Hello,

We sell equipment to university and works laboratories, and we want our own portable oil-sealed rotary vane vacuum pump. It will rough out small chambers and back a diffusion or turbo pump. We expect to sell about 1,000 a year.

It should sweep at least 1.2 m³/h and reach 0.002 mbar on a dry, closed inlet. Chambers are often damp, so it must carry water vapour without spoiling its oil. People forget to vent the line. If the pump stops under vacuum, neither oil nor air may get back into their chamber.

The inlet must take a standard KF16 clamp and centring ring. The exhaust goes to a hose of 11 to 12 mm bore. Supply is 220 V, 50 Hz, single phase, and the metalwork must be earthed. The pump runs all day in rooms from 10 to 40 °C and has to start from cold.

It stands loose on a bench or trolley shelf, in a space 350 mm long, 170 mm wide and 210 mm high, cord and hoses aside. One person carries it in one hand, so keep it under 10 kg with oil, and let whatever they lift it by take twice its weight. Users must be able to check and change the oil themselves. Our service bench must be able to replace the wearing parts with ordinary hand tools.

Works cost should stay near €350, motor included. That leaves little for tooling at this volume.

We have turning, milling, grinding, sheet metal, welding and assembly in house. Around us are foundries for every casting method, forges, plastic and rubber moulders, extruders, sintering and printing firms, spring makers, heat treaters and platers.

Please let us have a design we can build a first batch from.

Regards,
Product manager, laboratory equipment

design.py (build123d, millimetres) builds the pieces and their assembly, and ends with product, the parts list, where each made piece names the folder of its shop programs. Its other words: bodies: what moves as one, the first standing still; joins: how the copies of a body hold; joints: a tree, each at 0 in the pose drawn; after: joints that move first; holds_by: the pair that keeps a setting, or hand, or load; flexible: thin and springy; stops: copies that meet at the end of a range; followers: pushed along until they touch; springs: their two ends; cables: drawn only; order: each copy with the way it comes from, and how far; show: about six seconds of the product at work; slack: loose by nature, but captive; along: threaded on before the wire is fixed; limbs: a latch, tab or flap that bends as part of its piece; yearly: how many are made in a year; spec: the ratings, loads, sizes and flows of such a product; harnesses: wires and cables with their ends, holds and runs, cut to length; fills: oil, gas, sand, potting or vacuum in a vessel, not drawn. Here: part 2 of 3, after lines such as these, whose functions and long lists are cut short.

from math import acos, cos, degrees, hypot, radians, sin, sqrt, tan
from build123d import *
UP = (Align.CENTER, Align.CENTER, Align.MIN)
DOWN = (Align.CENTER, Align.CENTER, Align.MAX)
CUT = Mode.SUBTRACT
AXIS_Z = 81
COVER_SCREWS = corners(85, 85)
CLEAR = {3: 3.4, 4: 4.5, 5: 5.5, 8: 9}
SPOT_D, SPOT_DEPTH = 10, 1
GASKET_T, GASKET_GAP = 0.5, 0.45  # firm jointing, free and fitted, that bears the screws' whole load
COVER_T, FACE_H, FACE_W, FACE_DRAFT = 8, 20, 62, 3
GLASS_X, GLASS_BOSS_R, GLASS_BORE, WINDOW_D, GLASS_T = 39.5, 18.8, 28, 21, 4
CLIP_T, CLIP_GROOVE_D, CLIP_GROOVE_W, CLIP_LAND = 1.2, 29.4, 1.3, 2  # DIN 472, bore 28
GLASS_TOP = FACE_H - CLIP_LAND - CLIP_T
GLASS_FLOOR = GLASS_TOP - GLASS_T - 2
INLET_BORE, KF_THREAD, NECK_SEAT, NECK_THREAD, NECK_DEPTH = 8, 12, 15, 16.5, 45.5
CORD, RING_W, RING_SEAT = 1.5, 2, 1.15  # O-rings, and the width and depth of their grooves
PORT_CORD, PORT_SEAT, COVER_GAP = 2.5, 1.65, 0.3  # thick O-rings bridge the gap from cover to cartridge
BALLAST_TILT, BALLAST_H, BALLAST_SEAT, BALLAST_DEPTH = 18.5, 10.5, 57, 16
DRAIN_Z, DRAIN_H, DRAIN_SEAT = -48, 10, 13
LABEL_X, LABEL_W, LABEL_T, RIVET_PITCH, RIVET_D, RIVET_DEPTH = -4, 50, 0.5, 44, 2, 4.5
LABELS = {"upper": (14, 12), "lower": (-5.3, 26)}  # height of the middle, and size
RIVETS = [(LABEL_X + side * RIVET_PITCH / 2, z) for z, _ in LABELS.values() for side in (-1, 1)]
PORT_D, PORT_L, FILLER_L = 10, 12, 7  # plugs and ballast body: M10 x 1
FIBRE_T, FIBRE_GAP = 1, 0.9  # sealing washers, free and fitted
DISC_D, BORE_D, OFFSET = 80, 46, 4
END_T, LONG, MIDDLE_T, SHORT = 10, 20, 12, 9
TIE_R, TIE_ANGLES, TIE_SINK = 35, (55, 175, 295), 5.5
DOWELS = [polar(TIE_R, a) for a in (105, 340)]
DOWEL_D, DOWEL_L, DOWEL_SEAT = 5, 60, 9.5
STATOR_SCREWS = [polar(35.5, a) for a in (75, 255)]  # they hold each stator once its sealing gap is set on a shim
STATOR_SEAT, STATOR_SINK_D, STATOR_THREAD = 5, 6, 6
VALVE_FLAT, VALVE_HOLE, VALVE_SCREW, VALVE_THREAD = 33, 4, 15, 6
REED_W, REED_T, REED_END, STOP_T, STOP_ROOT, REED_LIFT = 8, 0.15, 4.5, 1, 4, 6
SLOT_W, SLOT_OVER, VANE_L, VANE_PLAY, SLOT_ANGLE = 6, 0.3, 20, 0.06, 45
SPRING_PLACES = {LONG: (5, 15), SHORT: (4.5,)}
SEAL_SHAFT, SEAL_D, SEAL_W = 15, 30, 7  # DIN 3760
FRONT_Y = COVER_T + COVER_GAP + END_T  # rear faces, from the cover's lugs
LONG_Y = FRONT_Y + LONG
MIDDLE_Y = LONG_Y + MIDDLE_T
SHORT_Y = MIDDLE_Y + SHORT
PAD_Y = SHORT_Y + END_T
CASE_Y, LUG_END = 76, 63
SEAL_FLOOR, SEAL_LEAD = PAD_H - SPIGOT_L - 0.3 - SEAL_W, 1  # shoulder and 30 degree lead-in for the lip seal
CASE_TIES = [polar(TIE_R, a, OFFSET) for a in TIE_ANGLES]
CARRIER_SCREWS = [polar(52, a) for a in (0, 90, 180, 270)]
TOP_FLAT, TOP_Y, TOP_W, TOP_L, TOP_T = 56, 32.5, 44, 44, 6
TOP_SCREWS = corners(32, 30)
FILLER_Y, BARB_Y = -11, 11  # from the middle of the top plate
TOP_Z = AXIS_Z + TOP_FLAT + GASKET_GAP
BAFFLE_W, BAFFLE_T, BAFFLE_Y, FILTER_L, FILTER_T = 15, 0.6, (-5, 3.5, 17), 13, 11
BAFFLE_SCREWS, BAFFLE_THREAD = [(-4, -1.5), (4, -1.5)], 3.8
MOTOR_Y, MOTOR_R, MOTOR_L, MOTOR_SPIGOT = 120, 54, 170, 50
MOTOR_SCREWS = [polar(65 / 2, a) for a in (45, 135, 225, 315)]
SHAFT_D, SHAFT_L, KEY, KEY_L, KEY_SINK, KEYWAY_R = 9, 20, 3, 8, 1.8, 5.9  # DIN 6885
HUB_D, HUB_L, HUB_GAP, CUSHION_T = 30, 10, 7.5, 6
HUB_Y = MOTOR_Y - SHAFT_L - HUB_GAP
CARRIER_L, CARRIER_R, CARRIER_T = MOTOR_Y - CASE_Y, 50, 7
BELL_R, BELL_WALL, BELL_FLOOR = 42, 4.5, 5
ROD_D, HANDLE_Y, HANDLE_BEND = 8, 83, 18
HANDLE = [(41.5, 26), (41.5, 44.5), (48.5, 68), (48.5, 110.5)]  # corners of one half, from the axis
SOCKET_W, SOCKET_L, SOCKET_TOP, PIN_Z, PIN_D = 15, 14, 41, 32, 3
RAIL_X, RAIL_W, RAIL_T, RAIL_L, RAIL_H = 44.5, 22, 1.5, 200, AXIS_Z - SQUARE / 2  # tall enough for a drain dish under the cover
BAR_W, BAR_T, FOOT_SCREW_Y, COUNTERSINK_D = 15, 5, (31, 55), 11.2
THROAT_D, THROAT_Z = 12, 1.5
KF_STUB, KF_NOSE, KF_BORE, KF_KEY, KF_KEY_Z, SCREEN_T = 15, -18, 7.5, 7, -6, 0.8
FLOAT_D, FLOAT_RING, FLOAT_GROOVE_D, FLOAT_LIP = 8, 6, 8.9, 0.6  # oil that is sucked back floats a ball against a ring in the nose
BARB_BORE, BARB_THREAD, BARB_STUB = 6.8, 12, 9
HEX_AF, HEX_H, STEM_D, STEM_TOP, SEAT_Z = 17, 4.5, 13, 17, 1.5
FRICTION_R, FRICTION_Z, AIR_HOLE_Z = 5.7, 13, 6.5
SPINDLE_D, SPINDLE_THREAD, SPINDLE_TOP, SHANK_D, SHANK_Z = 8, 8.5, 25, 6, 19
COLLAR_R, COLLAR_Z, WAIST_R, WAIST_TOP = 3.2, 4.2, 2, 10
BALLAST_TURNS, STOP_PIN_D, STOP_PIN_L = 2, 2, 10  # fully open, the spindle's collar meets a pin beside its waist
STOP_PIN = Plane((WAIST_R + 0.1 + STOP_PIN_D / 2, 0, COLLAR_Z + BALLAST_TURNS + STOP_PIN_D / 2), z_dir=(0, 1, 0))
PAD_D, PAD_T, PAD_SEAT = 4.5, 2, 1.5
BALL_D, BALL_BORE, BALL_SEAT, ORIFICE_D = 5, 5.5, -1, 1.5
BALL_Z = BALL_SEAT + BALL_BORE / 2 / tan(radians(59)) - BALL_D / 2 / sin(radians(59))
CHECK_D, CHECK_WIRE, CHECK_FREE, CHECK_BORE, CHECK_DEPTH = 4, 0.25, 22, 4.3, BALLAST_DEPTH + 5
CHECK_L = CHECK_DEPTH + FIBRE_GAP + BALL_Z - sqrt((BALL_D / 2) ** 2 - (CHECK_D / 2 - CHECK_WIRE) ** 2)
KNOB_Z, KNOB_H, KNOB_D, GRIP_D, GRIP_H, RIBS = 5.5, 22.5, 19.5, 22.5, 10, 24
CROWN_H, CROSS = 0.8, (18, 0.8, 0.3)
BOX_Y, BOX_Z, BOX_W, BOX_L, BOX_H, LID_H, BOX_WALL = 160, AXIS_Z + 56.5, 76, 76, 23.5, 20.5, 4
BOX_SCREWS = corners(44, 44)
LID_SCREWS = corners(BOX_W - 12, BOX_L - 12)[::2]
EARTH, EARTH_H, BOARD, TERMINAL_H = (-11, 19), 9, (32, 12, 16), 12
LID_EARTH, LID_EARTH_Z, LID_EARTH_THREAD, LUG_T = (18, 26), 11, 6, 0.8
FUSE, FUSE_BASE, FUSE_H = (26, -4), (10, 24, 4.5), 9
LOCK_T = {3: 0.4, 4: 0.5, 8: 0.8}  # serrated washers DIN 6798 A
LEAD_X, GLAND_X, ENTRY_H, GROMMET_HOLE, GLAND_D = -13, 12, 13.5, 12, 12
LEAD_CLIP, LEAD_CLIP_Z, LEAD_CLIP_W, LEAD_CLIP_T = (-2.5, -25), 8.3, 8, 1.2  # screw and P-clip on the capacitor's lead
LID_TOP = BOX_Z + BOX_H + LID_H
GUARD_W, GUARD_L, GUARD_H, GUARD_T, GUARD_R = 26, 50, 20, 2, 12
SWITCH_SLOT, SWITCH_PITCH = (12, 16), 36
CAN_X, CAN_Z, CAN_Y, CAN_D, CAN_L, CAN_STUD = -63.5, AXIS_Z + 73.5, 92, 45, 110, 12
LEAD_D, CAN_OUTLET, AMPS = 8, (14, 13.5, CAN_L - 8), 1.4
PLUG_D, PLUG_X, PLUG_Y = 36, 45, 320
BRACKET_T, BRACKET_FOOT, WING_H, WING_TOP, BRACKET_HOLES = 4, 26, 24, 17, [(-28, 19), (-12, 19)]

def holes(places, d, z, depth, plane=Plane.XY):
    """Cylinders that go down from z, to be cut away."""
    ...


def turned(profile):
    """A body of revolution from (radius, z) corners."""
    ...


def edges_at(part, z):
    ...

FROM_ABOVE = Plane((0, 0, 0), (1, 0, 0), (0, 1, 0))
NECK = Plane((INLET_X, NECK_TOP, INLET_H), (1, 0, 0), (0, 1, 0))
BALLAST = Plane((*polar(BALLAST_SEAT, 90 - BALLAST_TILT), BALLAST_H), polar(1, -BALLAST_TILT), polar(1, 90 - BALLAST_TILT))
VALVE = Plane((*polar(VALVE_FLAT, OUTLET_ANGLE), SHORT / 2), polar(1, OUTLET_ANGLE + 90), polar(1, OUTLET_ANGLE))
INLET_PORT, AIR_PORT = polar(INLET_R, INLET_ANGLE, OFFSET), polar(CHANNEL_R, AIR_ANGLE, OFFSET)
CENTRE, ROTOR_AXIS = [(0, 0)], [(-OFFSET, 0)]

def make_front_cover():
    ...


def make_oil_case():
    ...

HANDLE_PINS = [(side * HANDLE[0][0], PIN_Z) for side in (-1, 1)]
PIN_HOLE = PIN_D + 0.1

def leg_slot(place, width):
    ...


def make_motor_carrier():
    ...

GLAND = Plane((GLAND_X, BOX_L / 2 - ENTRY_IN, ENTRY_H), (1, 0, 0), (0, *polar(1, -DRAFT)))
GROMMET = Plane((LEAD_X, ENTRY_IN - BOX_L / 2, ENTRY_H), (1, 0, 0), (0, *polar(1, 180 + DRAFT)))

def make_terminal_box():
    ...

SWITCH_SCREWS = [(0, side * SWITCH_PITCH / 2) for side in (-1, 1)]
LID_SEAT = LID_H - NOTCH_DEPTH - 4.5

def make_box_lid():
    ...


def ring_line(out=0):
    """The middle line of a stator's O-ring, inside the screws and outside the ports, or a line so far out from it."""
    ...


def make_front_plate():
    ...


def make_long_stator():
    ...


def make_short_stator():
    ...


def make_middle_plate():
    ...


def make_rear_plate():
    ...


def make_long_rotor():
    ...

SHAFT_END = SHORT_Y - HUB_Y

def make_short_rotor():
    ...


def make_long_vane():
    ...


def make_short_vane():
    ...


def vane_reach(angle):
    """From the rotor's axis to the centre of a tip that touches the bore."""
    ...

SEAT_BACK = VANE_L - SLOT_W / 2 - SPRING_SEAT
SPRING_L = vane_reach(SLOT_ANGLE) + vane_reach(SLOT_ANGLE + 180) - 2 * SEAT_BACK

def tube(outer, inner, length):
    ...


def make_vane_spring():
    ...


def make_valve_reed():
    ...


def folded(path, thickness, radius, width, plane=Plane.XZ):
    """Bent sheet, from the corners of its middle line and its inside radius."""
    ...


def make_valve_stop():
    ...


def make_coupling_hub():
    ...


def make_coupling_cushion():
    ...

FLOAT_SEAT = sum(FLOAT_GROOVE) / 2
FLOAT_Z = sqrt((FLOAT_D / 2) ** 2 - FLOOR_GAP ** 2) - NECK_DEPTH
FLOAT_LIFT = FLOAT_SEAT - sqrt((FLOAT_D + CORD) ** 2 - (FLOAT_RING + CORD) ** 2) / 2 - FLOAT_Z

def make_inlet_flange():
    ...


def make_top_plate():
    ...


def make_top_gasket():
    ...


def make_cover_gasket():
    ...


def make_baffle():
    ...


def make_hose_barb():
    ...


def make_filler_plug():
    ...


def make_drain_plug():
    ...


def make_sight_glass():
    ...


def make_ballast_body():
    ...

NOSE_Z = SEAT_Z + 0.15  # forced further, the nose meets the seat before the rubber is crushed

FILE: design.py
SPINDLE = [(COLLAR_R, NOSE_Z), (COLLAR_R, WAIST_TOP), (SPINDLE_D / 2, WAIST_TOP + 0.8), (SPINDLE_D / 2, SHANK_Z - 1),
           (SHANK_D / 2, SHANK_Z), (SHANK_D / 2, SPINDLE_TOP - 0.5), (SHANK_D / 2 - 0.3, SPINDLE_TOP)]


def make_ballast_spindle():
    waist = tube(SPINDLE_D, 2 * WAIST_R, WAIST_TOP - COLLAR_Z)
    with BuildPart() as spindle:  # the knurl that bites into the knob is drawn smooth
        add(turned([(0, NOSE_Z), *SPINDLE, (0, SPINDLE_TOP)]))
        with Locations((0, 0, COLLAR_Z)):
            add(waist, mode=CUT)
        add(holes(CENTRE, PAD_D, NOSE_Z + PAD_SEAT, PAD_SEAT), mode=CUT)
    return spindle.part


def make_ballast_seal():
    with BuildPart() as seal:
        Cylinder(PAD_D / 2, PAD_T, align=UP)
    return seal.part


def make_check_spring():
    return tube(CHECK_D, CHECK_D - 2 * CHECK_WIRE, CHECK_L)  # the room that the coil takes


def make_ballast_knob():
    step, hub, roof = KNOB_H - GRIP_H, SHANK_Z - KNOB_Z, KNOB_H - 2.5
    seat = SHANK_D / 2 - 0.05
    with BuildPart() as knob:
        add(turned([(7.6, 0), (KNOB_D / 2 - 1, 0), (KNOB_D / 2 - 0.2, 0.8), (KNOB_D / 2, step), (GRIP_D / 2, step),
                    (GRIP_D / 2 - 0.2, KNOB_H - 1.5), (GRIP_D / 2 - 1.2, KNOB_H - CROWN_H), (GRIP_D / 2 - 1.4, KNOB_H), (0, KNOB_H),
                    (0, roof), (seat, roof), (seat, hub), (4.7, hub), (4.8, roof), (6.8, roof), (6.95, 5), (7.5, 3.5)]))
        with Locations((0, 0, step)):  # flutes between the ribs
            with PolarLocations(GRIP_D / 2, RIBS, 180 / RIBS):
                Cone(0.7, 0.95, GRIP_H, align=UP, mode=CUT)
        with BuildSketch(Plane.XY.offset(KNOB_H)):  # cross in the crown
            for angle in (0, 90):
                Rectangle(*CROSS[:2], rotation=angle)
        extrude(amount=-CROSS[2], taper=20, mode=CUT)
    return knob.part


def rating_plate(height):
    with BuildPart() as plate:
        with BuildSketch():
            RectangleRounded(LABEL_W, height, 0.5)
            with GridLocations(RIVET_PITCH, 0, 2, 1):
                Circle(1.1, mode=CUT)
        extrude(amount=LABEL_T)
    return plate.part


def make_approval_plate():
    return rating_plate(LABELS["upper"][1])


def make_rating_plate():
    return rating_plate(LABELS["lower"][1])


# ---------------------------------------------------------------- handle, feet and brackets

HANDLE_PATH = HANDLE + [(-x, z) for x, z in reversed(HANDLE)]


def make_handle():
    with BuildPart() as handle:
        with BuildLine() as path:
            FilletPolyline(*HANDLE_PATH, radius=HANDLE_BEND)
        with BuildSketch(Plane(path.line @ 0, z_dir=path.line % 0)):
            Circle(ROD_D / 2)
        sweep()
        add(holes(HANDLE_PINS, PIN_HOLE, ROD_D, 2 * ROD_D), mode=CUT)
        extrude(leg_slot(HANDLE_PINS[1], PIN_HOLE), ROD_D, both=True, mode=CUT)
    return handle.part


RAIL_HOLES = [(0, y - RAIL_L / 2) for y in FOOT_SCREW_Y]


def make_foot_rail():
    x, z = (RAIL_W - RAIL_T) / 2, RAIL_H - RAIL_T / 2
    with BuildPart() as rail:
        add(folded([(-x, 0), (-x, z), (x, z), (x, 0)], RAIL_T, RAIL_T, RAIL_L))
        add(holes(RAIL_HOLES, CLEAR[5], RAIL_H, RAIL_T), mode=CUT)
    return rail.part


def make_foot_bar():
    with BuildPart() as bar:
        Box(BAR_W, RAIL_L, BAR_T, align=DOWN)
        with Locations(*RAIL_HOLES):
            CounterSinkHole(CLEAR[5] / 2, COUNTERSINK_D / 2, counter_sink_angle=90)
    return bar.part


def make_switch_guard():
    x = (GUARD_W - GUARD_T) / 2
    with BuildPart() as guard:
        add(folded([(-x, GUARD_H), (-x, GUARD_T / 2), (x, GUARD_T / 2), (x, GUARD_H)], GUARD_T, GUARD_T, GUARD_L))
        fillet(edges_at(guard, GUARD_H).filter_by(Axis.X), GUARD_R)
        with BuildSketch():
            RectangleRounded(*SWITCH_SLOT, 1)
        extrude(amount=GUARD_T, mode=CUT)
        add(holes(SWITCH_SCREWS, CLEAR[3], GUARD_T, GUARD_T), mode=CUT)
    return guard.part


BRACKET_X = (CAN_X - 12, -36, -4)  # end of the arm, and both edges of the foot
STUD_H = CAN_Z - BOX_Z


def bracket_wing():
    with BuildSketch() as wing:
        with Locations((BRACKET_X[0], WING_TOP)):
            Rectangle(BRACKET_X[1] - BRACKET_X[0], WING_H, align=(Align.MIN, Align.MAX))
        fillet(wing.vertices().group_by(Axis.X)[0], 5)
        with Locations((CAN_X, 0)):
            Circle(CLEAR[8] / 2, mode=CUT)
    return wing.sketch


def make_capacitor_bracket():
    _, left, right = BRACKET_X
    middle, top = BRACKET_T / 2, STUD_H + WING_TOP
    with BuildPart() as bracket:
        with Locations(((left + right) / 2, 0)):
            add(folded([(BRACKET_FOOT, middle), (middle, middle), (middle, top)], BRACKET_T, BRACKET_T, right - left, Plane.YZ))
        extrude(Plane.XZ * Pos(0, STUD_H) * bracket_wing(), -BRACKET_T)
        add(holes(BRACKET_HOLES, CLEAR[4], BRACKET_T, BRACKET_T), mode=CUT)
    return bracket.part


# ---------------------------------------------------------------- bought parts

def socket_screw(head, d, length, key):
    """A screw with that head profile and a hexagon socket."""
    top = head[-1][1]
    with BuildPart() as screw:
        add(turned([(0, -length), (0.38 * d, -length), (d / 2, 0.12 * d - length), *head, (0, top)]))
        with BuildSketch(Plane.XY.offset(top)):
            RegularPolygon(key / 2, 6, major_radius=False)
        extrude(amount=-0.6 * key, mode=CUT)
    return screw.part


def make_cap_screw(d, length):
    r, key = {3: (2.75, 2.5), 4: (3.5, 3), 5: (4.25, 4)}[d]
    return socket_screw([(d / 2, 0), (r, 0), (r, 0.9 * d), (0.9 * r, d)], d, length, key)


def make_o_ring(bore, cord):
    with BuildPart() as ring:
        Torus((bore + cord) / 2, cord / 2)
    return ring.part


def make_stator_ring():
    line = ring_line()
    with BuildPart() as ring:  # a round O-ring, as it lies in its groove
        with BuildSketch(Plane(line @ 0, z_dir=line % 0)):
            Circle(CORD / 2)
        sweep(path=line)
    return ring.part


def make_inlet_screen():
    with BuildPart() as screen:
        with BuildSketch():  # the 0.25 mm mesh is drawn coarse
            Circle(THROAT_D / 2 - 0.5)
            with GridLocations(1.5, 1.5, 7, 7):
                Rectangle(1.2, 1.2, mode=CUT)
        extrude(amount=SCREEN_T / 2)
        add(tube(THROAT_D, THROAT_D - 1.5, SCREEN_T))
    return screen.part


def make_lead_clip():
    r, reach = LEAD_D / 2 + LEAD_CLIP_T, LEAD_CLIP[0] - LEAD_X
    with BuildPart() as clip:
        with BuildSketch(Plane.XZ):
            with Locations((-reach, 0)):
                Rectangle(reach + 4.5, 2 * LEAD_CLIP_T, align=Align.MIN)
            with Locations((-reach, r)):
                Circle(r)
                Circle(LEAD_D / 2 - 0.1, mode=CUT)
        extrude(amount=LEAD_CLIP_W / 2, both=True)
        add(holes(CENTRE, CLEAR[4], 2 * LEAD_CLIP_T, 2 * LEAD_CLIP_T), mode=CUT)
    return clip.part


def make_key():
    with BuildPart() as key:
        with BuildSketch(Plane.YZ.offset(SHAFT_D / 2 - KEY_SINK)):
            SlotOverall(KEY_L, KEY, rotation=90)
        extrude(amount=KEY)
    return key.part


def make_pin(d, length):
    return turned([(0, 0), (0.4 * d, 0), (d / 2, d / 10), (d / 2, length - d / 10), (0.4 * d, length), (0, length)])


def make_drive_rivet():
    with BuildPart() as rivet:
        with Locations((0, 0, -0.7)):
            Sphere(2)
        split(bisect_by=Plane.XY)
        Cylinder(RIVET_D / 2, 4, align=DOWN)
    return rivet.part


def make_circlip():
    with BuildPart() as clip:
        with BuildSketch():
            Circle(CLIP_GROOVE_D / 2)
            with Locations((0, -0.6)):
                Circle(12.5, mode=CUT)
            with Locations((-4.3, -11.4), (4.3, -11.4)):
                Circle(2.4)
                Circle(1, mode=CUT)
            with Locations((0, -13)):
                Rectangle(4.4, 6, mode=CUT)
        extrude(amount=CLIP_T)
    return clip.part


def make_shaft_seal():
    r, out = SEAL_SHAFT / 2, SEAL_D / 2
    return turned([(r + 1, 0), (out, 0), (out, SEAL_W), (out - 1.5, SEAL_W), (out - 1.5, 2), (r + 2.5, 2), (r + 2.5, 6), (r, 6), (r, 4)])


def make_nut():
    with BuildPart() as nut:
        with BuildSketch():
            RegularPolygon(6.5, 6, major_radius=False)
            Circle(4, mode=CUT)
        extrude(amount=6.8)
    return nut.part


PAD_HOLES = [(x, BOX_Y - MOTOR_Y + y) for x, y in BOX_SCREWS] + [(x, CAN_Y + CAN_L - MOTOR_Y + y) for x, y in BRACKET_HOLES]


def make_motor():
    pad = BOX_Z - AXIS_Z
    with BuildPart() as motor:
        add(turned([(0, 2.5), (MOTOR_SPIGOT / 2 - 0.01, 2.5), (MOTOR_SPIGOT / 2 - 0.01, 0), (40, 0), (40, -6), (46, -12), (46, -120),
                    (MOTOR_R, -120), (MOTOR_R, 10 - MOTOR_L), (MOTOR_R - 10, -MOTOR_L), (0, -MOTOR_L)]))
        with BuildSketch(Plane.XY.offset(-14)):  # cooling fins
            with PolarLocations(MOTOR_R - 5, 28):
                Rectangle(9, 2.5)
        extrude(amount=-106)
        with BuildSketch(Plane.XY.offset(-MOTOR_L)):  # grille of the fan cowl
            with PolarLocations(27, 16):
                SlotOverall(24, 4)
        extrude(amount=3, mode=CUT)
        with BuildSketch(FROM_ABOVE.offset(pad)):  # ordered without a box, with a tapped pad round its terminal board
            with Locations((0, 56)):
                RectangleRounded(BOX_W - 1, 106, 2)
        extrude(amount=-32)
        with Locations(FROM_ABOVE.location * Pos(0, BOX_Y - MOTOR_Y, pad)):
            Box(*BOARD, align=UP)
        add(holes(PAD_HOLES, 4, pad, 10, FROM_ABOVE), mode=CUT)
        add(holes(MOTOR_SCREWS, 5, 0, 12), mode=CUT)
        add(holes(CENTRE, 12.1, 2.5, 32.5), mode=CUT)
    return motor.part


def make_motor_shaft():
    with BuildPart() as shaft:
        add(turned([(0, -30), (6, -30), (6, 0), (SHAFT_D / 2 - 0.01, 0), (SHAFT_D / 2 - 0.01, SHAFT_L), (0, SHAFT_L)]))
        with Locations((0, 0, SHAFT_L - HUB_L / 2)):
            add(make_key())
    return shaft.part


def make_capacitor():
    r = CAN_D / 2
    with BuildPart() as can:
        with BuildSketch(Plane.XZ):  # stud, can and domed cap
            with BuildLine():
                Polyline((0, CAN_L), (0, -CAN_STUD), (4, -CAN_STUD), (4, 0), (r - 2, 0), (r - 2, CAN_L - 26), (r, CAN_L - 26), (r, CAN_L - 3))
                TangentArc((0, CAN_L), (r, CAN_L - 3), tangent=(1, 0))
            make_face()
        revolve()
        fillet(edges_at(can, CAN_L - 3), 2)
        add(holes([CAN_OUTLET[1:]], LEAD_D + 1, r, r - CAN_OUTLET[0], Plane.YZ), mode=CUT)
    return can.part


def make_switch():
    with BuildPart() as switch:
        Box(16, 26, 11, align=DOWN)
        Box(16, SWITCH_PITCH + 8, 3, align=DOWN)
        Box(10.2, 12, 7, align=DOWN, mode=CUT)
        add(holes(SWITCH_SCREWS, 3, 0, 3), mode=CUT)
    return switch.part


def make_switch_lever():
    with BuildPart() as lever:
        with BuildSketch(Plane.YZ):
            Circle(3.9)
            SlotCenterPoint((0, 9), (0, 18), 4)
        extrude(amount=5, both=True)
    return lever.part


def make_gland():
    with BuildPart() as gland:
        add(turned([(0, -6), (6, -6), (6, 5), (7.5, 5), (7.5, 14), (5.5, 17), (0, 17)]))
        with BuildSketch():
            RegularPolygon(7.5, 6, major_radius=False)
        extrude(amount=3.5)
        add(holes(CENTRE, 6.5, 17, 23), mode=CUT)
    return gland.part


def make_mains_plug():
    with BuildPart() as plug:  # CEE 7/6: two pins and a socket for the earth pin
        add(turned([(0, 0), (5, 0), (7, 20), (12, 22), (PLUG_D / 2, 38), (PLUG_D / 2, 56), (0, 56)]))
        with Locations((0, -9.5, 56), (0, 9.5, 56)):
            Cylinder(2.4, 19, align=UP)
        add(holes([(-10, 0)], 5.5, 56, 15), mode=CUT)
    return plug.part


def make_mist_filter():
    with BuildPart() as pad:  # open mesh, drawn solid, with the barb's stub sunk into it
        Box(BAFFLE_W, FILTER_L, FILTER_T, align=DOWN)
        add(holes(CENTRE, BARB_THREAD, 0, BARB_STUB - FIBRE_GAP - TOP_T), mode=CUT)
    return pad.part


def make_lock_washer(d):
    return tube(*{3: (6, 3.2), 4: (8, 4.3), 8: (15, 8.4)}[d], LOCK_T[d])  # without its teeth


def make_fuse():
    with BuildPart() as fuse:
        with Locations((0, 0, FUSE_H)):
            Cylinder(2.5, 20, rotation=(90, 0, 0))
    return fuse.part


def make_fuse_holder():
    with BuildPart() as holder:
        Box(*FUSE_BASE, align=UP)
        with GridLocations(0, FUSE_BASE[1] - 7, 1, 2):
            Box(6, 7, FUSE_H + 1.3, align=UP)
        add(make_fuse(), mode=CUT)
        add(holes(CENTRE, CLEAR[3], FUSE_BASE[2], FUSE_BASE[2]), mode=CUT)
    return holder.part


def make_grommet():
    bore, r, low = LEAD_D / 2, GROMMET_HOLE / 2, -BOX_WALL
    return turned([(bore, 1.5), (r + 2, 1.5), (r + 2, 0), (r, 0), (r, low), (r + 1.2, low), (r, low - 1.5), (bore, low - 1.5)])


# ---------------------------------------------------------------- assembly

def on_axis(y, x=0, turn=0):
    return Location((x, y, AXIS_Z), (90, 0, 0)) * Rot(Z=turn)


FLIP = Rot(X=180)
AT_COVER, AT_CASE, AT_MOTOR = on_axis(COVER_T), on_axis(CASE_Y), on_axis(MOTOR_Y)
AT_NECK = AT_COVER * NECK.location
AT_BALLAST = AT_COVER * BALLAST.location * Pos(Z=FIBRE_GAP)
AT_TOP, AT_BOX = Pos(0, TOP_Y, TOP_Z), Pos(0, BOX_Y, BOX_Z)
AT_DRAIN = AT_COVER * Pos(0, DRAIN_Z, DRAIN_H)
AT_FILLER, AT_BARB = (AT_TOP * Pos(0, y, TOP_T + FIBRE_GAP) for y in (FILLER_Y, BARB_Y))
AT_LONG, AT_SHORT = on_axis(LONG_Y, turn=SLOT_ANGLE), on_axis(SHORT_Y, turn=-SLOT_ANGLE)
AT_VALVES = [on_axis(y, OFFSET) * VALVE.location for y in (SHORT_Y, LONG_Y)]
AT_HUBS = [on_axis(HUB_Y, turn=-SLOT_ANGLE) * FLIP, on_axis(HUB_Y + HUB_GAP, turn=SLOT_ANGLE)]
AT_VANES = [Rot(Z=a) * Pos(X=vane_reach(SLOT_ANGLE + a)) for a in (0, 180)]
AT_SPRINGS = [rotor * AT_VANES[1] * Pos(-SEAT_BACK, 0, z) * Rot(Y=-90) for rotor, stage in ((AT_LONG, LONG), (AT_SHORT, SHORT)) for z in SPRING_PLACES[stage]]
AT_RAILS = [Pos(side * RAIL_X, RAIL_L / 2) for side in (-1, 1)]
AT_BARS = [rail * Pos(Z=RAIL_H - RAIL_T - BAR_T) * Rot(Y=180) for rail in AT_RAILS]
AT_CAN = Location((CAN_X, CAN_Y + CAN_L, CAN_Z), (90, 0, 0))
AT_SWITCH = Pos(0, BOX_Y, LID_TOP - BOX_WALL)
AT_PLUG = Location((PLUG_X, PLUG_Y, PLUG_D / 2), (0, -90, 0))
AT_GLAND, AT_GROMMET = AT_BOX * GLAND.location, AT_BOX * GROMMET.location
AT_FUSE = AT_BOX * Pos(*FUSE, BOX_WALL)
AT_VALVE_SCREWS = [place * Pos(VALVE_SCREW, 0, REED_T + STOP_T) for place in AT_VALVES]
AT_BAFFLE_SCREWS = [AT_TOP * Pos(x, y, -BAFFLE_T) * FLIP for x, y in BAFFLE_SCREWS]
STATORS = [(on_axis(SHORT_Y, OFFSET), SHORT), (on_axis(LONG_Y, OFFSET), LONG)]
UNDER_HEAD = Pos(Z=-(FIBRE_T + FIBRE_GAP) / 2)
AT_BOX_SCREWS = [AT_BOX * Pos(x, y, BOX_WALL) for x, y in BOX_SCREWS]
AT_EARTHS = [AT_BOX * Pos(*EARTH, EARTH_H + LUG_T), AT_BOX * Pos(*LID_EARTH, BOX_H + LID_EARTH_Z - LUG_T) * FLIP]
AT_BRACKET_SCREWS = [Pos(x, MOTOR_Y + y, BOX_Z + BRACKET_T) for x, y in PAD_HOLES[4:]]
SQUEEZE, THROW = (GASKET_T - GASKET_GAP) / 2, 30

if __name__ == "__main__":
    m3x6, m4x10, m5x14, m5x16, m5x20 = (make_cap_screw(*size) for size in ((3, 6), (4, 10), (5, 14), (5, 16), (5, 20)))
    tie_screw, lid_screw = make_cap_screw(5, 65), make_cap_screw(4, 20)
    foot_screw = socket_screw([(2.5, -3.1), (COUNTERSINK_D / 2, 0)], 5, 16, 3)
    set_screw = socket_screw([(2, 0)], 4, 10, 2)
    switch_screw, holder_screw = (socket_screw([(1.5, 0), (2.85, 0), (2.7, 0.7), (1.3, 1.65)], 3, length, 2) for length in (10, 8))
    long_vane, short_vane, spring, reed, stop = make_long_vane(), make_short_vane(), make_vane_spring(), make_valve_reed(), make_valve_stop()
    hub, rail, bar, rivet = make_coupling_hub(), make_foot_rail(), make_foot_bar(), make_drive_rivet()
    dowel, pin, lock_washer = make_pin(DOWEL_D, DOWEL_L), tube(PIN_D, PIN_D - 1.2, SOCKET_L), make_lock_washer(4)
    assembly = Compound(children=[
        AT_CASE * make_oil_case(),  # Oil case-1
        AT_COVER * make_front_cover(),  # Front cover-1
        on_axis(COVER_T + GASKET_T - SQUEEZE) * make_cover_gasket(),  # Cover gasket-1
        *[AT_COVER * Pos(x, y, COVER_T - SPOT_DEPTH) * m5x20 for x, y in COVER_SCREWS],  # Cover screw
        on_axis(FRONT_Y, OFFSET) * make_front_plate(),  # Front plate-1
        on_axis(LONG_Y, OFFSET) * make_long_stator(),  # Long stator-1
        on_axis(MIDDLE_Y, OFFSET) * make_middle_plate(),  # Middle plate-1
        on_axis(SHORT_Y, OFFSET) * make_short_stator(),  # Short stator-1
        on_axis(PAD_Y, OFFSET) * make_rear_plate(),  # Rear plate-1
        *[on_axis(SHORT_Y + DOWEL_SEAT, OFFSET) * Pos(x, y) * dowel for x, y in DOWELS],  # Dowel
        *[place * Pos(Z=z) * make_stator_ring() for place, length in STATORS for z in (RING_SEAT / 2, length - RING_SEAT / 2)],  # Stator ring
        *[place * Pos(x, y, STATOR_SEAT) * make_cap_screw(3, 10) for place, _ in STATORS for x, y in STATOR_SCREWS],  # Stator screw
        *[on_axis(FRONT_Y - END_T + TIE_SINK) * Pos(x, y) * tie_screw for x, y in CASE_TIES],  # Cartridge screw
        AT_LONG * make_long_rotor(),  # Long rotor-1
        AT_SHORT * make_short_rotor(),  # Short rotor-1
        *[AT_LONG * place * long_vane for place in AT_VANES],  # Long vane
        *[AT_SHORT * place * short_vane for place in AT_VANES],  # Short vane
        *[place * spring for place in AT_SPRINGS],  # Vane spring
        *[place * reed for place in AT_VALVES],  # Valve reed
        *[place * Pos(Z=REED_T) * stop for place in AT_VALVES],  # Valve stop
        *[place * make_lock_washer(3) for place in AT_VALVE_SCREWS + AT_BAFFLE_SCREWS],  # Small lock washer
        *[place * Pos(Z=LOCK_T[3]) * m3x6 for place in AT_VALVE_SCREWS],  # Valve screw
        AT_COVER * Pos(*INLET_PORT, (PORT_SEAT - COVER_GAP) / 2) * make_o_ring(9, PORT_CORD),  # Inlet port ring-1
        AT_COVER * Pos(*AIR_PORT, (PORT_SEAT - COVER_GAP) / 2) * make_o_ring(4, PORT_CORD),  # Air port ring-1
        AT_CASE * Pos(Z=SEAL_FLOOR) * make_shaft_seal(),  # Shaft seal-1
        AT_SHORT * Pos(Z=SHAFT_END + HUB_L / 2) * make_key(),  # Key-1
        *[place * hub for place in AT_HUBS],  # Coupling hub
        *[place * Pos(0.01 - SHAFT_D / 2 - 10, 0, -HUB_L / 2) * Rot(Y=-90) * set_screw for place in AT_HUBS],  # Set screw
        AT_HUBS[1] * Pos(Z=(HUB_GAP - CUSHION_T) / 2) * make_coupling_cushion(),  # Coupling cushion-1
        AT_CASE * make_motor_carrier(),  # Motor carrier-1
        *[AT_CASE * Pos(x, y, SPOT_DEPTH - CARRIER_T) * FLIP * m5x16 for x, y in CARRIER_SCREWS],  # Carrier screw
        AT_MOTOR * make_motor(),  # Motor-1
        on_axis(MOTOR_Y, turn=SLOT_ANGLE) * make_motor_shaft(),  # Motor shaft-1
        *[AT_MOTOR * Pos(x, y, BELL_FLOOR - SPOT_DEPTH) * m5x14 for x, y in MOTOR_SCREWS],  # Motor screw
        on_axis(HANDLE_Y) * make_handle(),  # Handle-1
        *[AT_CASE * Pos(x, y, -SOCKET_L) * pin for x, y in HANDLE_PINS],  # Handle pin
        *[place * rail for place in AT_RAILS],  # Foot rail
        *[place * bar for place in AT_BARS],  # Foot bar
        *[place * Pos(x, y) * foot_screw for place in AT_BARS for x, y in RAIL_HOLES],  # Foot screw
        AT_NECK * make_inlet_flange(),  # Inlet flange-1
        AT_NECK * Pos(Z=-RING_SEAT / 2) * make_o_ring(KF_THREAD, CORD),  # Flange ring-1
        AT_NECK * Pos(Z=THROAT_Z) * make_inlet_screen(),  # Inlet screen-1
        AT_NECK * Pos(Z=FLOAT_SEAT) * make_o_ring(FLOAT_RING, CORD),  # Float ring-1
        AT_NECK * Pos(Z=FLOAT_Z) * Sphere(FLOAT_D / 2),  # Float ball-1
        AT_COVER * Pos(GLASS_X, 0, GLASS_FLOOR + 1) * make_o_ring(23, 2.5),  # Glass ring-1
        AT_COVER * Pos(GLASS_X, 0, GLASS_TOP - GLASS_T) * make_sight_glass(),  # Sight glass-1
        AT_COVER * Pos(GLASS_X, 0, GLASS_TOP) * make_circlip(),  # Circlip-1
        AT_DRAIN * make_drain_plug(),  # Drain plug-1
        AT_DRAIN * Pos(Z=-RING_SEAT / 2) * make_o_ring(PORT_D, CORD),  # Plug seal-1
        *[place * UNDER_HEAD * tube(16, 10.2, FIBRE_T) for place in (AT_BALLAST, AT_FILLER)],  # Sealing washer
        AT_COVER * Pos(LABEL_X, LABELS["upper"][0], FACE_H) * make_approval_plate(),  # Approval plate-1
        AT_COVER * Pos(LABEL_X, LABELS["lower"][0], FACE_H) * make_rating_plate(),  # Rating plate-1
        *[AT_COVER * Pos(x, y, FACE_H + LABEL_T) * rivet for x, y in RIVETS],  # Drive rivet
        AT_BALLAST * make_ballast_body(),  # Ballast body-1
        AT_BALLAST * make_ballast_spindle(),  # Ballast spindle-1
        AT_BALLAST * STOP_PIN.location * Pos(Z=-STOP_PIN_L / 2) * tube(STOP_PIN_D, STOP_PIN_D - 0.8, STOP_PIN_L),  # Stop pin-1
        AT_BALLAST * Pos(Z=NOSE_Z + PAD_SEAT - PAD_T) * make_ballast_seal(),  # Ballast seal-1
        AT_BALLAST * Pos(Z=KNOB_Z) * make_ballast_knob(),  # Ballast knob-1
        AT_BALLAST * Pos(Z=FRICTION_Z) * make_o_ring(11.2, CORD),  # Friction ring-1
        AT_BALLAST * Pos(Z=BALL_Z) * Sphere(BALL_D / 2),  # Check ball-1
        AT_BALLAST * Pos(Z=-CHECK_DEPTH - FIBRE_GAP) * make_check_spring(),  # Check spring-1
        AT_TOP * make_top_plate(),  # Top plate-1
        AT_TOP * Pos(Z=SQUEEZE - GASKET_T) * make_top_gasket(),  # Top gasket-1
        *[AT_TOP * Pos(x, y, TOP_T) * m5x14 for x, y in TOP_SCREWS],  # Top screw
        AT_TOP * make_baffle(),  # Baffle-1
        AT_TOP * Pos(0, BARB_Y) * make_mist_filter(),  # Mist filter-1
        *[place * Pos(Z=LOCK_T[3]) * make_cap_screw(3, 4) for place in AT_BAFFLE_SCREWS],  # Baffle screw
        AT_FILLER * Rot(Z=-50) * make_filler_plug(),  # Filler plug-1
        AT_BARB * UNDER_HEAD * tube(15.5, 12.2, FIBRE_T),  # Barb seal-1
        AT_BARB * make_hose_barb(),  # Hose barb-1
        AT_BOX * make_terminal_box(),  # Terminal box-1
        *[place * lock_washer for place in AT_BOX_SCREWS + AT_EARTHS + AT_BRACKET_SCREWS],  # Lock washer
        *[place * Pos(Z=LOCK_T[4]) * m4x10 for place in AT_BOX_SCREWS],  # Box screw
        *[place * Pos(Z=LOCK_T[4]) * make_cap_screw(4, 6) for place in AT_EARTHS],  # Earth screw
        AT_FUSE * make_fuse_holder(),  # Fuse holder-1
        AT_FUSE * Pos(Z=FUSE_BASE[2]) * holder_screw,  # Holder screw-1
        AT_FUSE * make_fuse(),  # Fuse-1
        AT_GLAND * make_gland(),  # Cord gland-1
        AT_GROMMET * make_grommet(),  # Grommet-1
        AT_BOX * Pos(*LEAD_CLIP, LEAD_CLIP_Z) * make_lead_clip(),  # Lead clip-1
        AT_BOX * Pos(*LEAD_CLIP, LEAD_CLIP_Z + 2 * LEAD_CLIP_T) * m4x10,  # Clip screw-1
        AT_BOX * Pos(Z=BOX_H) * make_box_lid(),  # Box lid-1
        *[AT_BOX * Pos(x, y, BOX_H + LID_SEAT) * lid_screw for x, y in LID_SCREWS],  # Lid screw
        AT_SWITCH * make_switch(),  # Switch-1
        AT_SWITCH * Pos(Z=-3) * Rot(X=THROW / 2) * make_switch_lever(),  # Switch lever-1
        Pos(0, BOX_Y, LID_TOP) * make_switch_guard(),  # Switch guard-1
        *[Pos(x, BOX_Y + y, LID_TOP + GUARD_T) * switch_screw for x, y in SWITCH_SCREWS],  # Switch screw
        AT_CAN * make_capacitor(),  # Capacitor-1
        Pos(0, CAN_Y + CAN_L, BOX_Z) * make_capacitor_bracket(),  # Capacitor bracket-1
        *[place * Pos(Z=LOCK_T[4]) * m4x10 for place in AT_BRACKET_SCREWS],  # Bracket screw
        AT_CAN * Pos(Z=-BRACKET_T) * FLIP * make_lock_washer(8),  # Large lock washer-1
        AT_CAN * Pos(Z=-BRACKET_T - LOCK_T[8]) * FLIP * make_nut(),  # Capacitor nut-1
        AT_PLUG * make_mains_plug(),  # Mains plug-1
    ])


def point(place, *xyz):
    return [round(v, 3) for v in (place * Pos(*xyz)).position]


def way(place, *xyz):
    return [round(v, 5) for v in (place * Pos(*xyz)).position - place.position]


def copies(name, count):
    return [f"{name}-{n + 1}" for n in range(count)]


def made(name, material, finish, **more):
    return {name: {"folder": name.lower().replace(" ", "_"), "material": material, "finish": finish, **more}}


def thread(male, d, pitch, place, length):
    return {"male": male, "d": d, "pitch": pitch, "from": point(place, 0, 0, 0), "to": point(place, 0, 0, -length)}


def put(names, side, travel):
    return {"put": [names] if isinstance(names, str) else names, "from": side, "travel": travel}


FRONT, BACK, ABOVE, BELOW = [0, -1, 0], [0, 1, 0], [0, 0, 1], [0, 0, -1]
GREY, CAST, IRON, NBR = "#8b9593 paint", "aluminium A356", "cast iron", "rubber NBR"
RUBBER = {"material": NBR, "finish": "black rubber"}
FIBRE = {"material": "vulcanised fibre", "finish": "#4a2c26 plastic"}
JOINTING = {"material": "aramid paper", "finish": "#4d5352 plastic"}  # oil-proof sheet of aramid fibre bound with nitrile
BALLAST_WAY, VALVE_WAY = way(AT_BALLAST, 0, 0, 1), way(AT_VALVES[0], 0, 0, 1)
STUB = [thread(True, PORT_D, 1, Pos(Z=-2), PORT_L - 2)]
VANES = [(f"{stage} vane", n + 1, rotor * AT_VANES[n], vane_reach(SLOT_ANGLE + 180 * n))
         for stage, rotor in (("Long", AT_LONG), ("Short", AT_SHORT)) for n in (0, 1)]

product = {
    "name": "Two-stage rotary vane vacuum pump",
    "yearly": 1000,
    "pieces": {
        **made("Oil case", CAST, GREY),
        **made("Front cover", CAST, GREY, threads=[thread(False, KF_THREAD, 1, NECK.location, NECK_THREAD),
                                                   thread(False, PORT_D, 1, BALLAST.location, BALLAST_DEPTH - 3),
                                                   thread(False, PORT_D, 1, Pos(0, DRAIN_Z, DRAIN_H), DRAIN_H)]),
        **made("Motor carrier", CAST, GREY),
        **made("Terminal box", CAST, GREY),
        **made("Box lid", CAST, GREY),
        **made("Front plate", IRON, IRON),
        **made("Long stator", IRON, IRON),
        **made("Middle plate", IRON, IRON),
        **made("Short stator", IRON, IRON),
        **made("Rear plate", IRON, IRON),
        **made("Long rotor", "alloy steel 42CrMo4", "steel"),
        **made("Short rotor", "alloy steel 42CrMo4", "steel"),
        **made("Long vane", "phenolic laminate", "brown plastic"),
        **made("Short vane", "phenolic laminate", "brown plastic"),
        **made("Vane spring", "spring steel", "steel"),
        **made("Valve reed", "stainless spring steel 301", "stainless steel", flexible=True),
        **made("Valve stop", "steel DC01", "steel"),
        **made("Coupling hub", "aluminium 6061-T6", "aluminium"),
        **made("Coupling cushion", **RUBBER),
        **made("Cover gasket", **JOINTING),
        **made("Top gasket", **JOINTING),
        **made("Ballast seal", **RUBBER),
        **made("Inlet flange", "aluminium 6061-T6", "aluminium", threads=[thread(True, KF_THREAD, 1, Pos(Z=-2), KF_STUB - 2)]),
        **made("Top plate", "mild steel S235", "blackened steel", threads=[thread(False, PORT_D, 1, Pos(0, FILLER_Y, TOP_T), TOP_T),
                                                                           thread(False, BARB_THREAD, 1, Pos(0, BARB_Y, TOP_T), TOP_T)]),
        **made("Baffle", "stainless steel 304", "stainless steel"),
        **made("Hose barb", "acetal (POM)", "#737f96 plastic", threads=[thread(True, BARB_THREAD, 1, Pos(Z=-2), BARB_STUB - 2)]),
        **made("Filler plug", "brass C360", "nickel", threads=[thread(True, PORT_D, 1, Pos(Z=-2), FILLER_L - 2)]),
        **made("Drain plug", "brass C360", "nickel", threads=STUB),
        **made("Sight glass", "borosilicate glass 3.3", "clear"),
        **made("Ballast body", "brass C360", "nickel", threads=[*STUB, thread(False, SPINDLE_D, 1, Pos(Z=STEM_TOP), SPINDLE_THREAD)]),
        **made("Ballast spindle", "stainless steel 303", "stainless steel", threads=[thread(True, SPINDLE_D, 1, Pos(Z=SHANK_Z - 1), SHANK_Z - 1 - WAIST_TOP)]),
        **made("Ballast knob", "PA6", "black plastic"),
        **made("Check spring", "stainless steel 304", "stainless steel"),
        **made("Approval plate", "aluminium 5052-H32", "aluminium"),
        **made("Rating plate", "aluminium 5052-H32", "aluminium"),
        **made("Handle", "mild steel S235", "zinc steel"),
        **made("Foot rail", "structural steel S355", GREY),
        **made("Foot bar", "mild steel S235", GREY),
        **made("Switch guard", "steel DC01", "zinc steel"),
        **made("Capacitor bracket", "structural steel S355", GREY),
        "Motor": {"bought": "capacitor motor IEC 56 B14, 220 V 50 Hz 120 W, 1400 rpm, with fan and thermal protector",
                  "material": "aluminium", "finish": GREY, "grams": 3200,
                  "threads": [thread(False, 5, 0.8, Pos(x, y), 12) for x, y in MOTOR_SCREWS]
                  + [thread(False, 4, 0.7, FROM_ABOVE.location * Pos(x, y, BOX_Z - AXIS_Z), 10) for x, y in PAD_HOLES]},
        "Motor shaft": {"bought": "capacitor motor IEC 56 B14, 220 V 50 Hz 120 W, 1400 rpm, with fan and thermal protector",
                        "material": "steel", "finish": "steel"},
        "Capacitor": {"bought": "motor run capacitor 8 uF 450 V, M8 stud, with overpressure disconnector and a cable potted into its cap",
                      "material": "aluminium", "finish": GREY, "grams": 170, "threads": [thread(True, 8, 1.25, Pos(), CAN_STUD)]},
        "Switch": {"bought": "lever switch 250 V 6 A", "material": "plastic", "finish": "black plastic", "grams": 15,
                   "threads": [thread(False, 3, 0.5, Pos(x, y), 3) for x, y in SWITCH_SCREWS]},
        "Switch lever": {"bought": "lever switch 250 V 6 A", "material": "plastic", "finish": "black plastic"},
        "Cord gland": {"bought": "cable gland with strain relief, M12 x 1.5", "material": "PA6", "finish": "grey plastic",
                       "threads": [thread(True, GLAND_D, 1.5, Pos(), 6)]},
        "Mains plug": {"bought": "mains cord 3x0.75 with moulded earthed plug CEE 7/6", "material": "PVC", "finish": "grey plastic"},
        "Mist filter": {"bought": "knitted wire mesh filter pad 15x13x11", "material": "stainless steel mesh", "finish": "steel", "grams": 1},
        "Inlet screen": {"bought": "rimmed wire mesh strainer disc 12, 0.25 mm mesh", "material": "stainless steel mesh", "finish": "stainless steel"},
        "Float ball": {"bought": "hollow ground float ball 8, PP", "material": "PP", "finish": "white plastic", "grams": 0.16},  # drawn solid
        "Lead clip": {"bought": "P-clip for 8 mm cable, M4", "material": "PA6", "finish": "white plastic"},
        "Grommet": {"bought": "rubber grommet 8 x 12 x 4", **RUBBER},
        "Shaft seal": {"bought": "lip seal DIN 3760 A 15x30x7 FKM", "material": "rubber FKM", "finish": "brown rubber"},
        "Circlip": {"bought": "internal circlip DIN 472 28x1.2", "material": "spring steel", "finish": "zinc steel", "flexible": True},
        "Sealing washer": {"bought": "sealing washer DIN 7603 10x16x1", **FIBRE},
        "Barb seal": {"bought": "sealing washer DIN 7603 12x15.5x1", **FIBRE},
        "Fuse holder": {"bought": "chassis fuse holder with clips and solder tags, 250 V 6.3 A", "material": "PA6", "finish": "black plastic"},
        "Fuse": {"bought": "time-lag fuse 5x20 T 2.5 A 250 V", "material": "ceramic", "finish": "white plastic", "grams": 1},
        "Drive rivet": {"bought": "grooved drive stud ISO 8746 2x4", "material": "steel", "finish": "zinc steel"},
        "Key": {"bought": "parallel key DIN 6885 A 3x3x8", "material": "steel", "finish": "steel"},
        "Inlet port ring": {"bought": "ORING 9x2.5", **RUBBER},
        "Air port ring": {"bought": "ORING 4x2.5", **RUBBER},
        "Stator ring": {"bought": "O-ring 60 x 1.5", **RUBBER},
        "Float ring": {"bought": "ORING 6x1.5", **RUBBER},

        "Plug seal": {"bought": "ORING 10x1.5", **RUBBER},
        "Flange ring": {"bought": "ORING 12x1.5", **RUBBER},
        "Friction ring": {"bought": "ORING 11.2x1.5", **RUBBER},
        "Glass ring": {"bought": "ORING 23x2.5", **RUBBER},
        "Check ball": {"bought": "BALL 5"},
        "Dowel": {"bought": "ISO2338 5x60"},
        "Handle pin": {"bought": "slotted spring pin ISO 8752 3x14", "material": "spring steel", "finish": "blackened steel"},
        "Stop pin": {"bought": "slotted spring pin ISO 8752 2x10", "material": "stainless spring steel 301", "finish": "stainless steel"},
        "Cover screw": {"bought": "ISO4762 M5x20", "finish": "zinc steel"},
        "Cartridge screw": {"bought": "ISO4762 M5x65"},
        "Carrier screw": {"bought": "ISO4762 M5x16", "finish": "zinc steel"},
        "Motor screw": {"bought": "ISO4762 M5x14", "finish": "zinc steel"},
        "Top screw": {"bought": "ISO4762 M5x14", "finish": "zinc steel"},
        "Foot screw": {"bought": "ISO10642 M5x16", "finish": "zinc steel"},
        "Box screw": {"bought": "ISO4762 M4x10", "finish": "zinc steel"},
        "Bracket screw": {"bought": "ISO4762 M4x10", "finish": "zinc steel"},
        "Clip screw": {"bought": "ISO4762 M4x10", "finish": "zinc steel"},
        "Lid screw": {"bought": "ISO4762 M4x20", "finish": "zinc steel"},
        **{name: {"bought": f"serrated lock washer DIN 6798 A {bore}", "material": "spring steel", "finish": "zinc steel"}
           for name, bore in (("Small lock washer", 3.2), ("Lock washer", 4.3), ("Large lock washer", 8.4))},
        "Earth screw": {"bought": "ISO4762 M4x6", "finish": "zinc steel"},
        "Set screw": {"bought": "ISO4026 M4x10"},
        "Valve screw": {"bought": "ISO4762 M3x6"},
        "Stator screw": {"bought": "ISO4762 M3x10"},
        "Baffle screw": {"bought": "ISO4762 M3x4"},
        "Holder screw": {"bought": "insulating polyamide button head screw M3x8", "material": "PA6", "finish": "white plastic",
                         "threads": [thread(True, 3, 0.5, Pos(), 8)]},
        "Switch screw": {"bought": "ISO7380 M3x10", "finish": "zinc steel"},
        "Capacitor nut": {"bought": "ISO4032 M8"},
    },
    "bodies": {
        "frame": ["Oil case-1"],
        "rotors": ["Long rotor-1", "Short rotor-1", "Key-1", *copies("Coupling hub", 2), *copies("Set screw", 2),
                   "Coupling cushion-1", "Motor shaft-1"],  # the tongue has play and the cushion gives
        **{f"{name.lower()} {n}": [f"{name}-{n}"] for name, n, _, _ in VANES},
        "knob": ["Ballast spindle-1", "Ballast knob-1", "Ballast seal-1"],
        "ball": ["Check ball-1"],
        "float": ["Float ball-1"],
        "lever": ["Switch lever-1"],
    },
    "joins": [  # the set screws, the M5 screws, the inlet flange and the ballast body also take thread locker
        ["Fuse-1", "Fuse holder-1", "snap"],
        *[[name, "Motor carrier-1", "press"] for name in copies("Handle pin", 2)],  # slotted and 3.4 across when free
        *[[name, "Front cover-1", "press"] for name in copies("Drive rivet", 4)],  # their grooves raise ridges that bite
        ["Shaft seal-1", "Oil case-1", "press"],  # its rubber jacket is 0.2 oversize
        *[[name, "Rear plate-1", "press"] for name in copies("Dowel", 2)],
        ["Inlet screen-1", "Inlet flange-1", "press"],  # its rim springs into the throat, and is picked out from above
        ["Stop pin-1", "Ballast body-1", "press"],  # slotted and 2.3 across when free
        ["Ballast knob-1", "Ballast spindle-1", "press"],
        ["Ballast seal-1", "Ballast spindle-1", "glue"],
        ["Circlip-1", "Front cover-1", "snap"],
        ["Grommet-1", "Terminal box-1", "snap"],
    ],
    "joints": [
        {"name": "drive", "type": "hinge", "on": "frame", "moves": "rotors", "at": [0, PAD_Y, AXIS_Z], "axis": BACK},
        *[{"name": f"{name.lower()} {n}", "type": "slide", "on": "rotors", "moves": f"{name.lower()} {n}", "at": point(place, 0, 0, SHORT / 2),
           "axis": way(place, 1, 0, 0), "range": [vane_reach(180) - reach, vane_reach(0) - reach]} for name, n, place, reach in VANES],
        # a hard hand shuts it 54 degrees further, onto metal
        {"name": "ballast", "type": "screw", "on": "frame", "moves": "knob", "at": point(AT_BALLAST, 0, 0, STEM_TOP), "axis": BALLAST_WAY,
         "pitch": 1, "range": [0, BALLAST_TURNS * 360], "holds_by": ["Friction ring-1", "Ballast knob-1"]},
        {"name": "check", "type": "slide", "on": "frame", "moves": "ball", "at": point(AT_BALLAST, 0, 0, BALL_Z), "axis": BALLAST_WAY,
         "range": [-1, 0], "holds_by": "load"},
        {"name": "float", "type": "slide", "on": "frame", "moves": "float", "at": point(AT_NECK, 0, 0, FLOAT_Z), "axis": ABOVE,
         "range": [0, FLOAT_LIFT], "holds_by": "load", "slack": True},  # caged in the neck, with room for the gas to pass round it
        {"name": "switch", "type": "hinge", "on": "frame", "moves": "lever", "at": point(AT_SWITCH, 0, 0, -3), "axis": [-1, 0, 0],
         "range": [0, THROW], "holds_by": ["Switch-1", "Switch lever-1"]},
    ],
    "limbs": [{"name": name, "of": f"Valve reed-{n + 1}", "box": [[-REED_END - 1, -REED_W, -1], [VALVE_SCREW - STOP_ROOT, REED_W, 1]],
               "at": point(place, VALVE_SCREW - STOP_ROOT, 0, REED_T), "axis": way(place, 0, 1, 0), "range": [0, REED_LIFT]}
              for n, (name, place) in enumerate(zip(("exhaust", "relief"), AT_VALVES))],
    "stops": [{"joint": "ballast", "at": 0, "between": ["Ballast seal-1", "Ballast body-1"]},
              {"joint": "ballast", "at": BALLAST_TURNS * 360, "between": ["Ballast spindle-1", "Stop pin-1"]},
              {"joint": "float", "at": 0, "between": ["Float ball-1", "Front cover-1"]},
              {"joint": "float", "at": FLOAT_LIFT, "between": ["Float ball-1", "Float ring-1"]},
              {"joint": "check", "at": 0, "between": ["Check ball-1", "Ballast body-1"]},
              {"joint": "exhaust", "at": REED_LIFT, "between": ["exhaust", "Valve stop-1"]},
              {"joint": "relief", "at": REED_LIFT, "between": ["relief", "Valve stop-2"]}],
    "followers": [{"joint": f"{name.lower()} {n}", "between": [f"{name}-{n}", name.replace("vane", "stator-1")], "toward": 1}
                  for name, n, _, _ in VANES],
    "springs": [*[{"copy": f"Vane spring-{n + 1}", "from": [f"{stage} vane 2", point(place, 0, 0, 0)],
                   "to": [f"{stage} vane 1", point(place, 0, 0, SPRING_L)]}
                  for n, (stage, place) in enumerate(zip(("long", "long", "short"), AT_SPRINGS))],
                {"copy": "Check spring-1", "from": ["frame", point(AT_BALLAST, 0, 0, -CHECK_DEPTH - FIBRE_GAP)],
                 "to": ["ball", point(AT_BALLAST, 0, 0, CHECK_L - CHECK_DEPTH - FIBRE_GAP)]}],
    "order": [
        {"put": ["Oil case-1"]},
        put(copies("Foot rail", 2), BELOW, 20), put(copies("Foot bar", 2), BELOW, 40), put(copies("Foot screw", 4), BELOW, 50),
        put("Shaft seal-1", FRONT, 80),
        {"group": "short stage", "steps": [{"put": ["Short vane-1"]}, put("Vane spring-3", way(AT_SHORT, -1, 0, 0), 15),
                                           put("Short vane-2", way(AT_SHORT, -1, 0, 0), 15), put("Short rotor-1", BACK, 25)]},
        {"group": "long stage", "steps": [{"put": ["Long rotor-1"]}, put("Long vane-1", way(AT_LONG, 1, 0, 0), 25),
                                          put(copies("Vane spring", 2), way(AT_LONG, -1, 0, 0), 40), put("Long vane-2", way(AT_LONG, -1, 0, 0), 25)]},
        {"group": "short stator", "steps": [{"put": ["Short stator-1"]}, put("Stator ring-1", BACK, 10), put("Stator ring-2", FRONT, 10)]},
        {"group": "long stator", "steps": [{"put": ["Long stator-1"]}, put("Stator ring-3", BACK, 10), put("Stator ring-4", FRONT, 10)]},
        {"group": "cartridge", "steps": [
            {"put": ["Rear plate-1"]}, put(copies("Dowel", 2), FRONT, 15),
            *[put(names, FRONT, 90) for names in ("@short stator", "@short stage", copies("Stator screw", 2), "Middle plate-1",
                                                  "@long stator", "@long stage", copies("Stator screw", 4)[2:], "Front plate-1")],
            *[put(copies(name, 2), VALVE_WAY, 25) for name in ("Valve reed", "Valve stop", "Small lock washer", "Valve screw")]]},
        put("@cartridge", FRONT, 100), put(copies("Cartridge screw", 3), FRONT, 80),
        put("Key-1", way(AT_SHORT, 1, 0, 0), 15), put("Coupling hub-1", BACK, 20), put("Set screw-1", way(AT_HUBS[0], -1, 0, 0), 15),
        put("Coupling cushion-1", BACK, 15),
        {"group": "drive", "steps": [
            {"put": ["Motor-1", "Motor shaft-1"]}, put("Coupling hub-2", FRONT, 20), put("Set screw-2", way(AT_HUBS[1], -1, 0, 0), 15),
            put("Motor carrier-1", FRONT, 40), put(copies("Motor screw", 4), FRONT, 60),
            put("Capacitor bracket-1", ABOVE, 30), put(["Lock washer-7", "Lock washer-8"], ABOVE, 40), put(copies("Bracket screw", 2), ABOVE, 40),
            put("Capacitor-1", FRONT, 130), put("Large lock washer-1", BACK, 100), put("Capacitor nut-1", BACK, 100),
            put("Handle-1", ABOVE, 80), put(copies("Handle pin", 2), FRONT, 20)]},
        put("@drive", BACK, 140),
        *[{"put": [name], "path": [[0, 22, 0], [x, 0, z]]} for name, (x, z) in zip(copies("Carrier screw", 4), CARRIER_SCREWS)],
        {"group": "cover", "steps": [
            {"put": ["Front cover-1"]}, put(["Approval plate-1"], FRONT, 10), put(["Rating plate-1"], FRONT, 10), put(copies("Drive rivet", 4), FRONT, 10),
            *[put(name, FRONT, 25) for name in ("Glass ring-1", "Sight glass-1", "Circlip-1", "Plug seal-1", "Drain plug-1")],
            put(["Inlet port ring-1", "Air port ring-1"], BACK, 10)]},
        put("Cover gasket-1", FRONT, 20), put("@cover", FRONT, 30), put(copies("Cover screw", 4), FRONT, 40),
        {"group": "spindle", "steps": [{"put": ["Ballast seal-1"]}, put("Ballast spindle-1", BALLAST_WAY, 10)]},
        {"group": "ballast valve", "steps": [{"put": ["Ballast body-1"]}, put("Friction ring-1", BALLAST_WAY, 15), put("@spindle", BALLAST_WAY, 25),
                                             put("Stop pin-1", way(AT_BALLAST, 0, 1, 0), 20), put("Ballast knob-1", BALLAST_WAY, 30)]},
        *[put(name, BALLAST_WAY, 35) for name in ("Check spring-1", "Check ball-1", "Sealing washer-1", "@ballast valve")],
        {"group": "top", "steps": [{"put": ["Top plate-1"]}, put("Barb seal-1", ABOVE, 10), put("Hose barb-1", ABOVE, 20),
                                   *[put(names, BELOW, 30) for names in ("Mist filter-1", "Baffle-1", copies("Small lock washer", 4)[2:],
                                                                         copies("Baffle screw", 2))]]},
        put("Top gasket-1", ABOVE, 40), put("@top", ABOVE, 50), put(copies("Top screw", 4), ABOVE, 40),
        put("Sealing washer-2", ABOVE, 30), put("Filler plug-1", ABOVE, 40),
        {"group": "inlet", "steps": [{"put": ["Inlet flange-1"]}, put("Float ring-1", BELOW, 10)]},
        *[put(name, ABOVE, 55) for name in ("Float ball-1", "Flange ring-1", "@inlet", "Inlet screen-1")],
        put("Terminal box-1", ABOVE, 30), put(copies("Lock washer", 5), ABOVE, 30), put([*copies("Box screw", 4), "Earth screw-1"], ABOVE, 40),
        *[put(name, ABOVE, 30) for name in ("Fuse holder-1", "Holder screw-1", "Fuse-1")],
        put("Cord gland-1", way(GLAND.location, 0, 0, 1), 15), put("Grommet-1", way(GROMMET.location, 0, 0, 1), 12),
        put("Lead clip-1", ABOVE, 30), put("Clip screw-1", ABOVE, 30), put("Mains plug-1", BACK, 20),
        {"group": "lid", "steps": [{"put": ["Box lid-1"]}, put(["Switch-1", "Switch lever-1"], BELOW, 45), put("Switch guard-1", ABOVE, 25),
                                   put(copies("Switch screw", 2), ABOVE, 30), put("Lock washer-6", BELOW, 20), put("Earth screw-2", BELOW, 20)]},
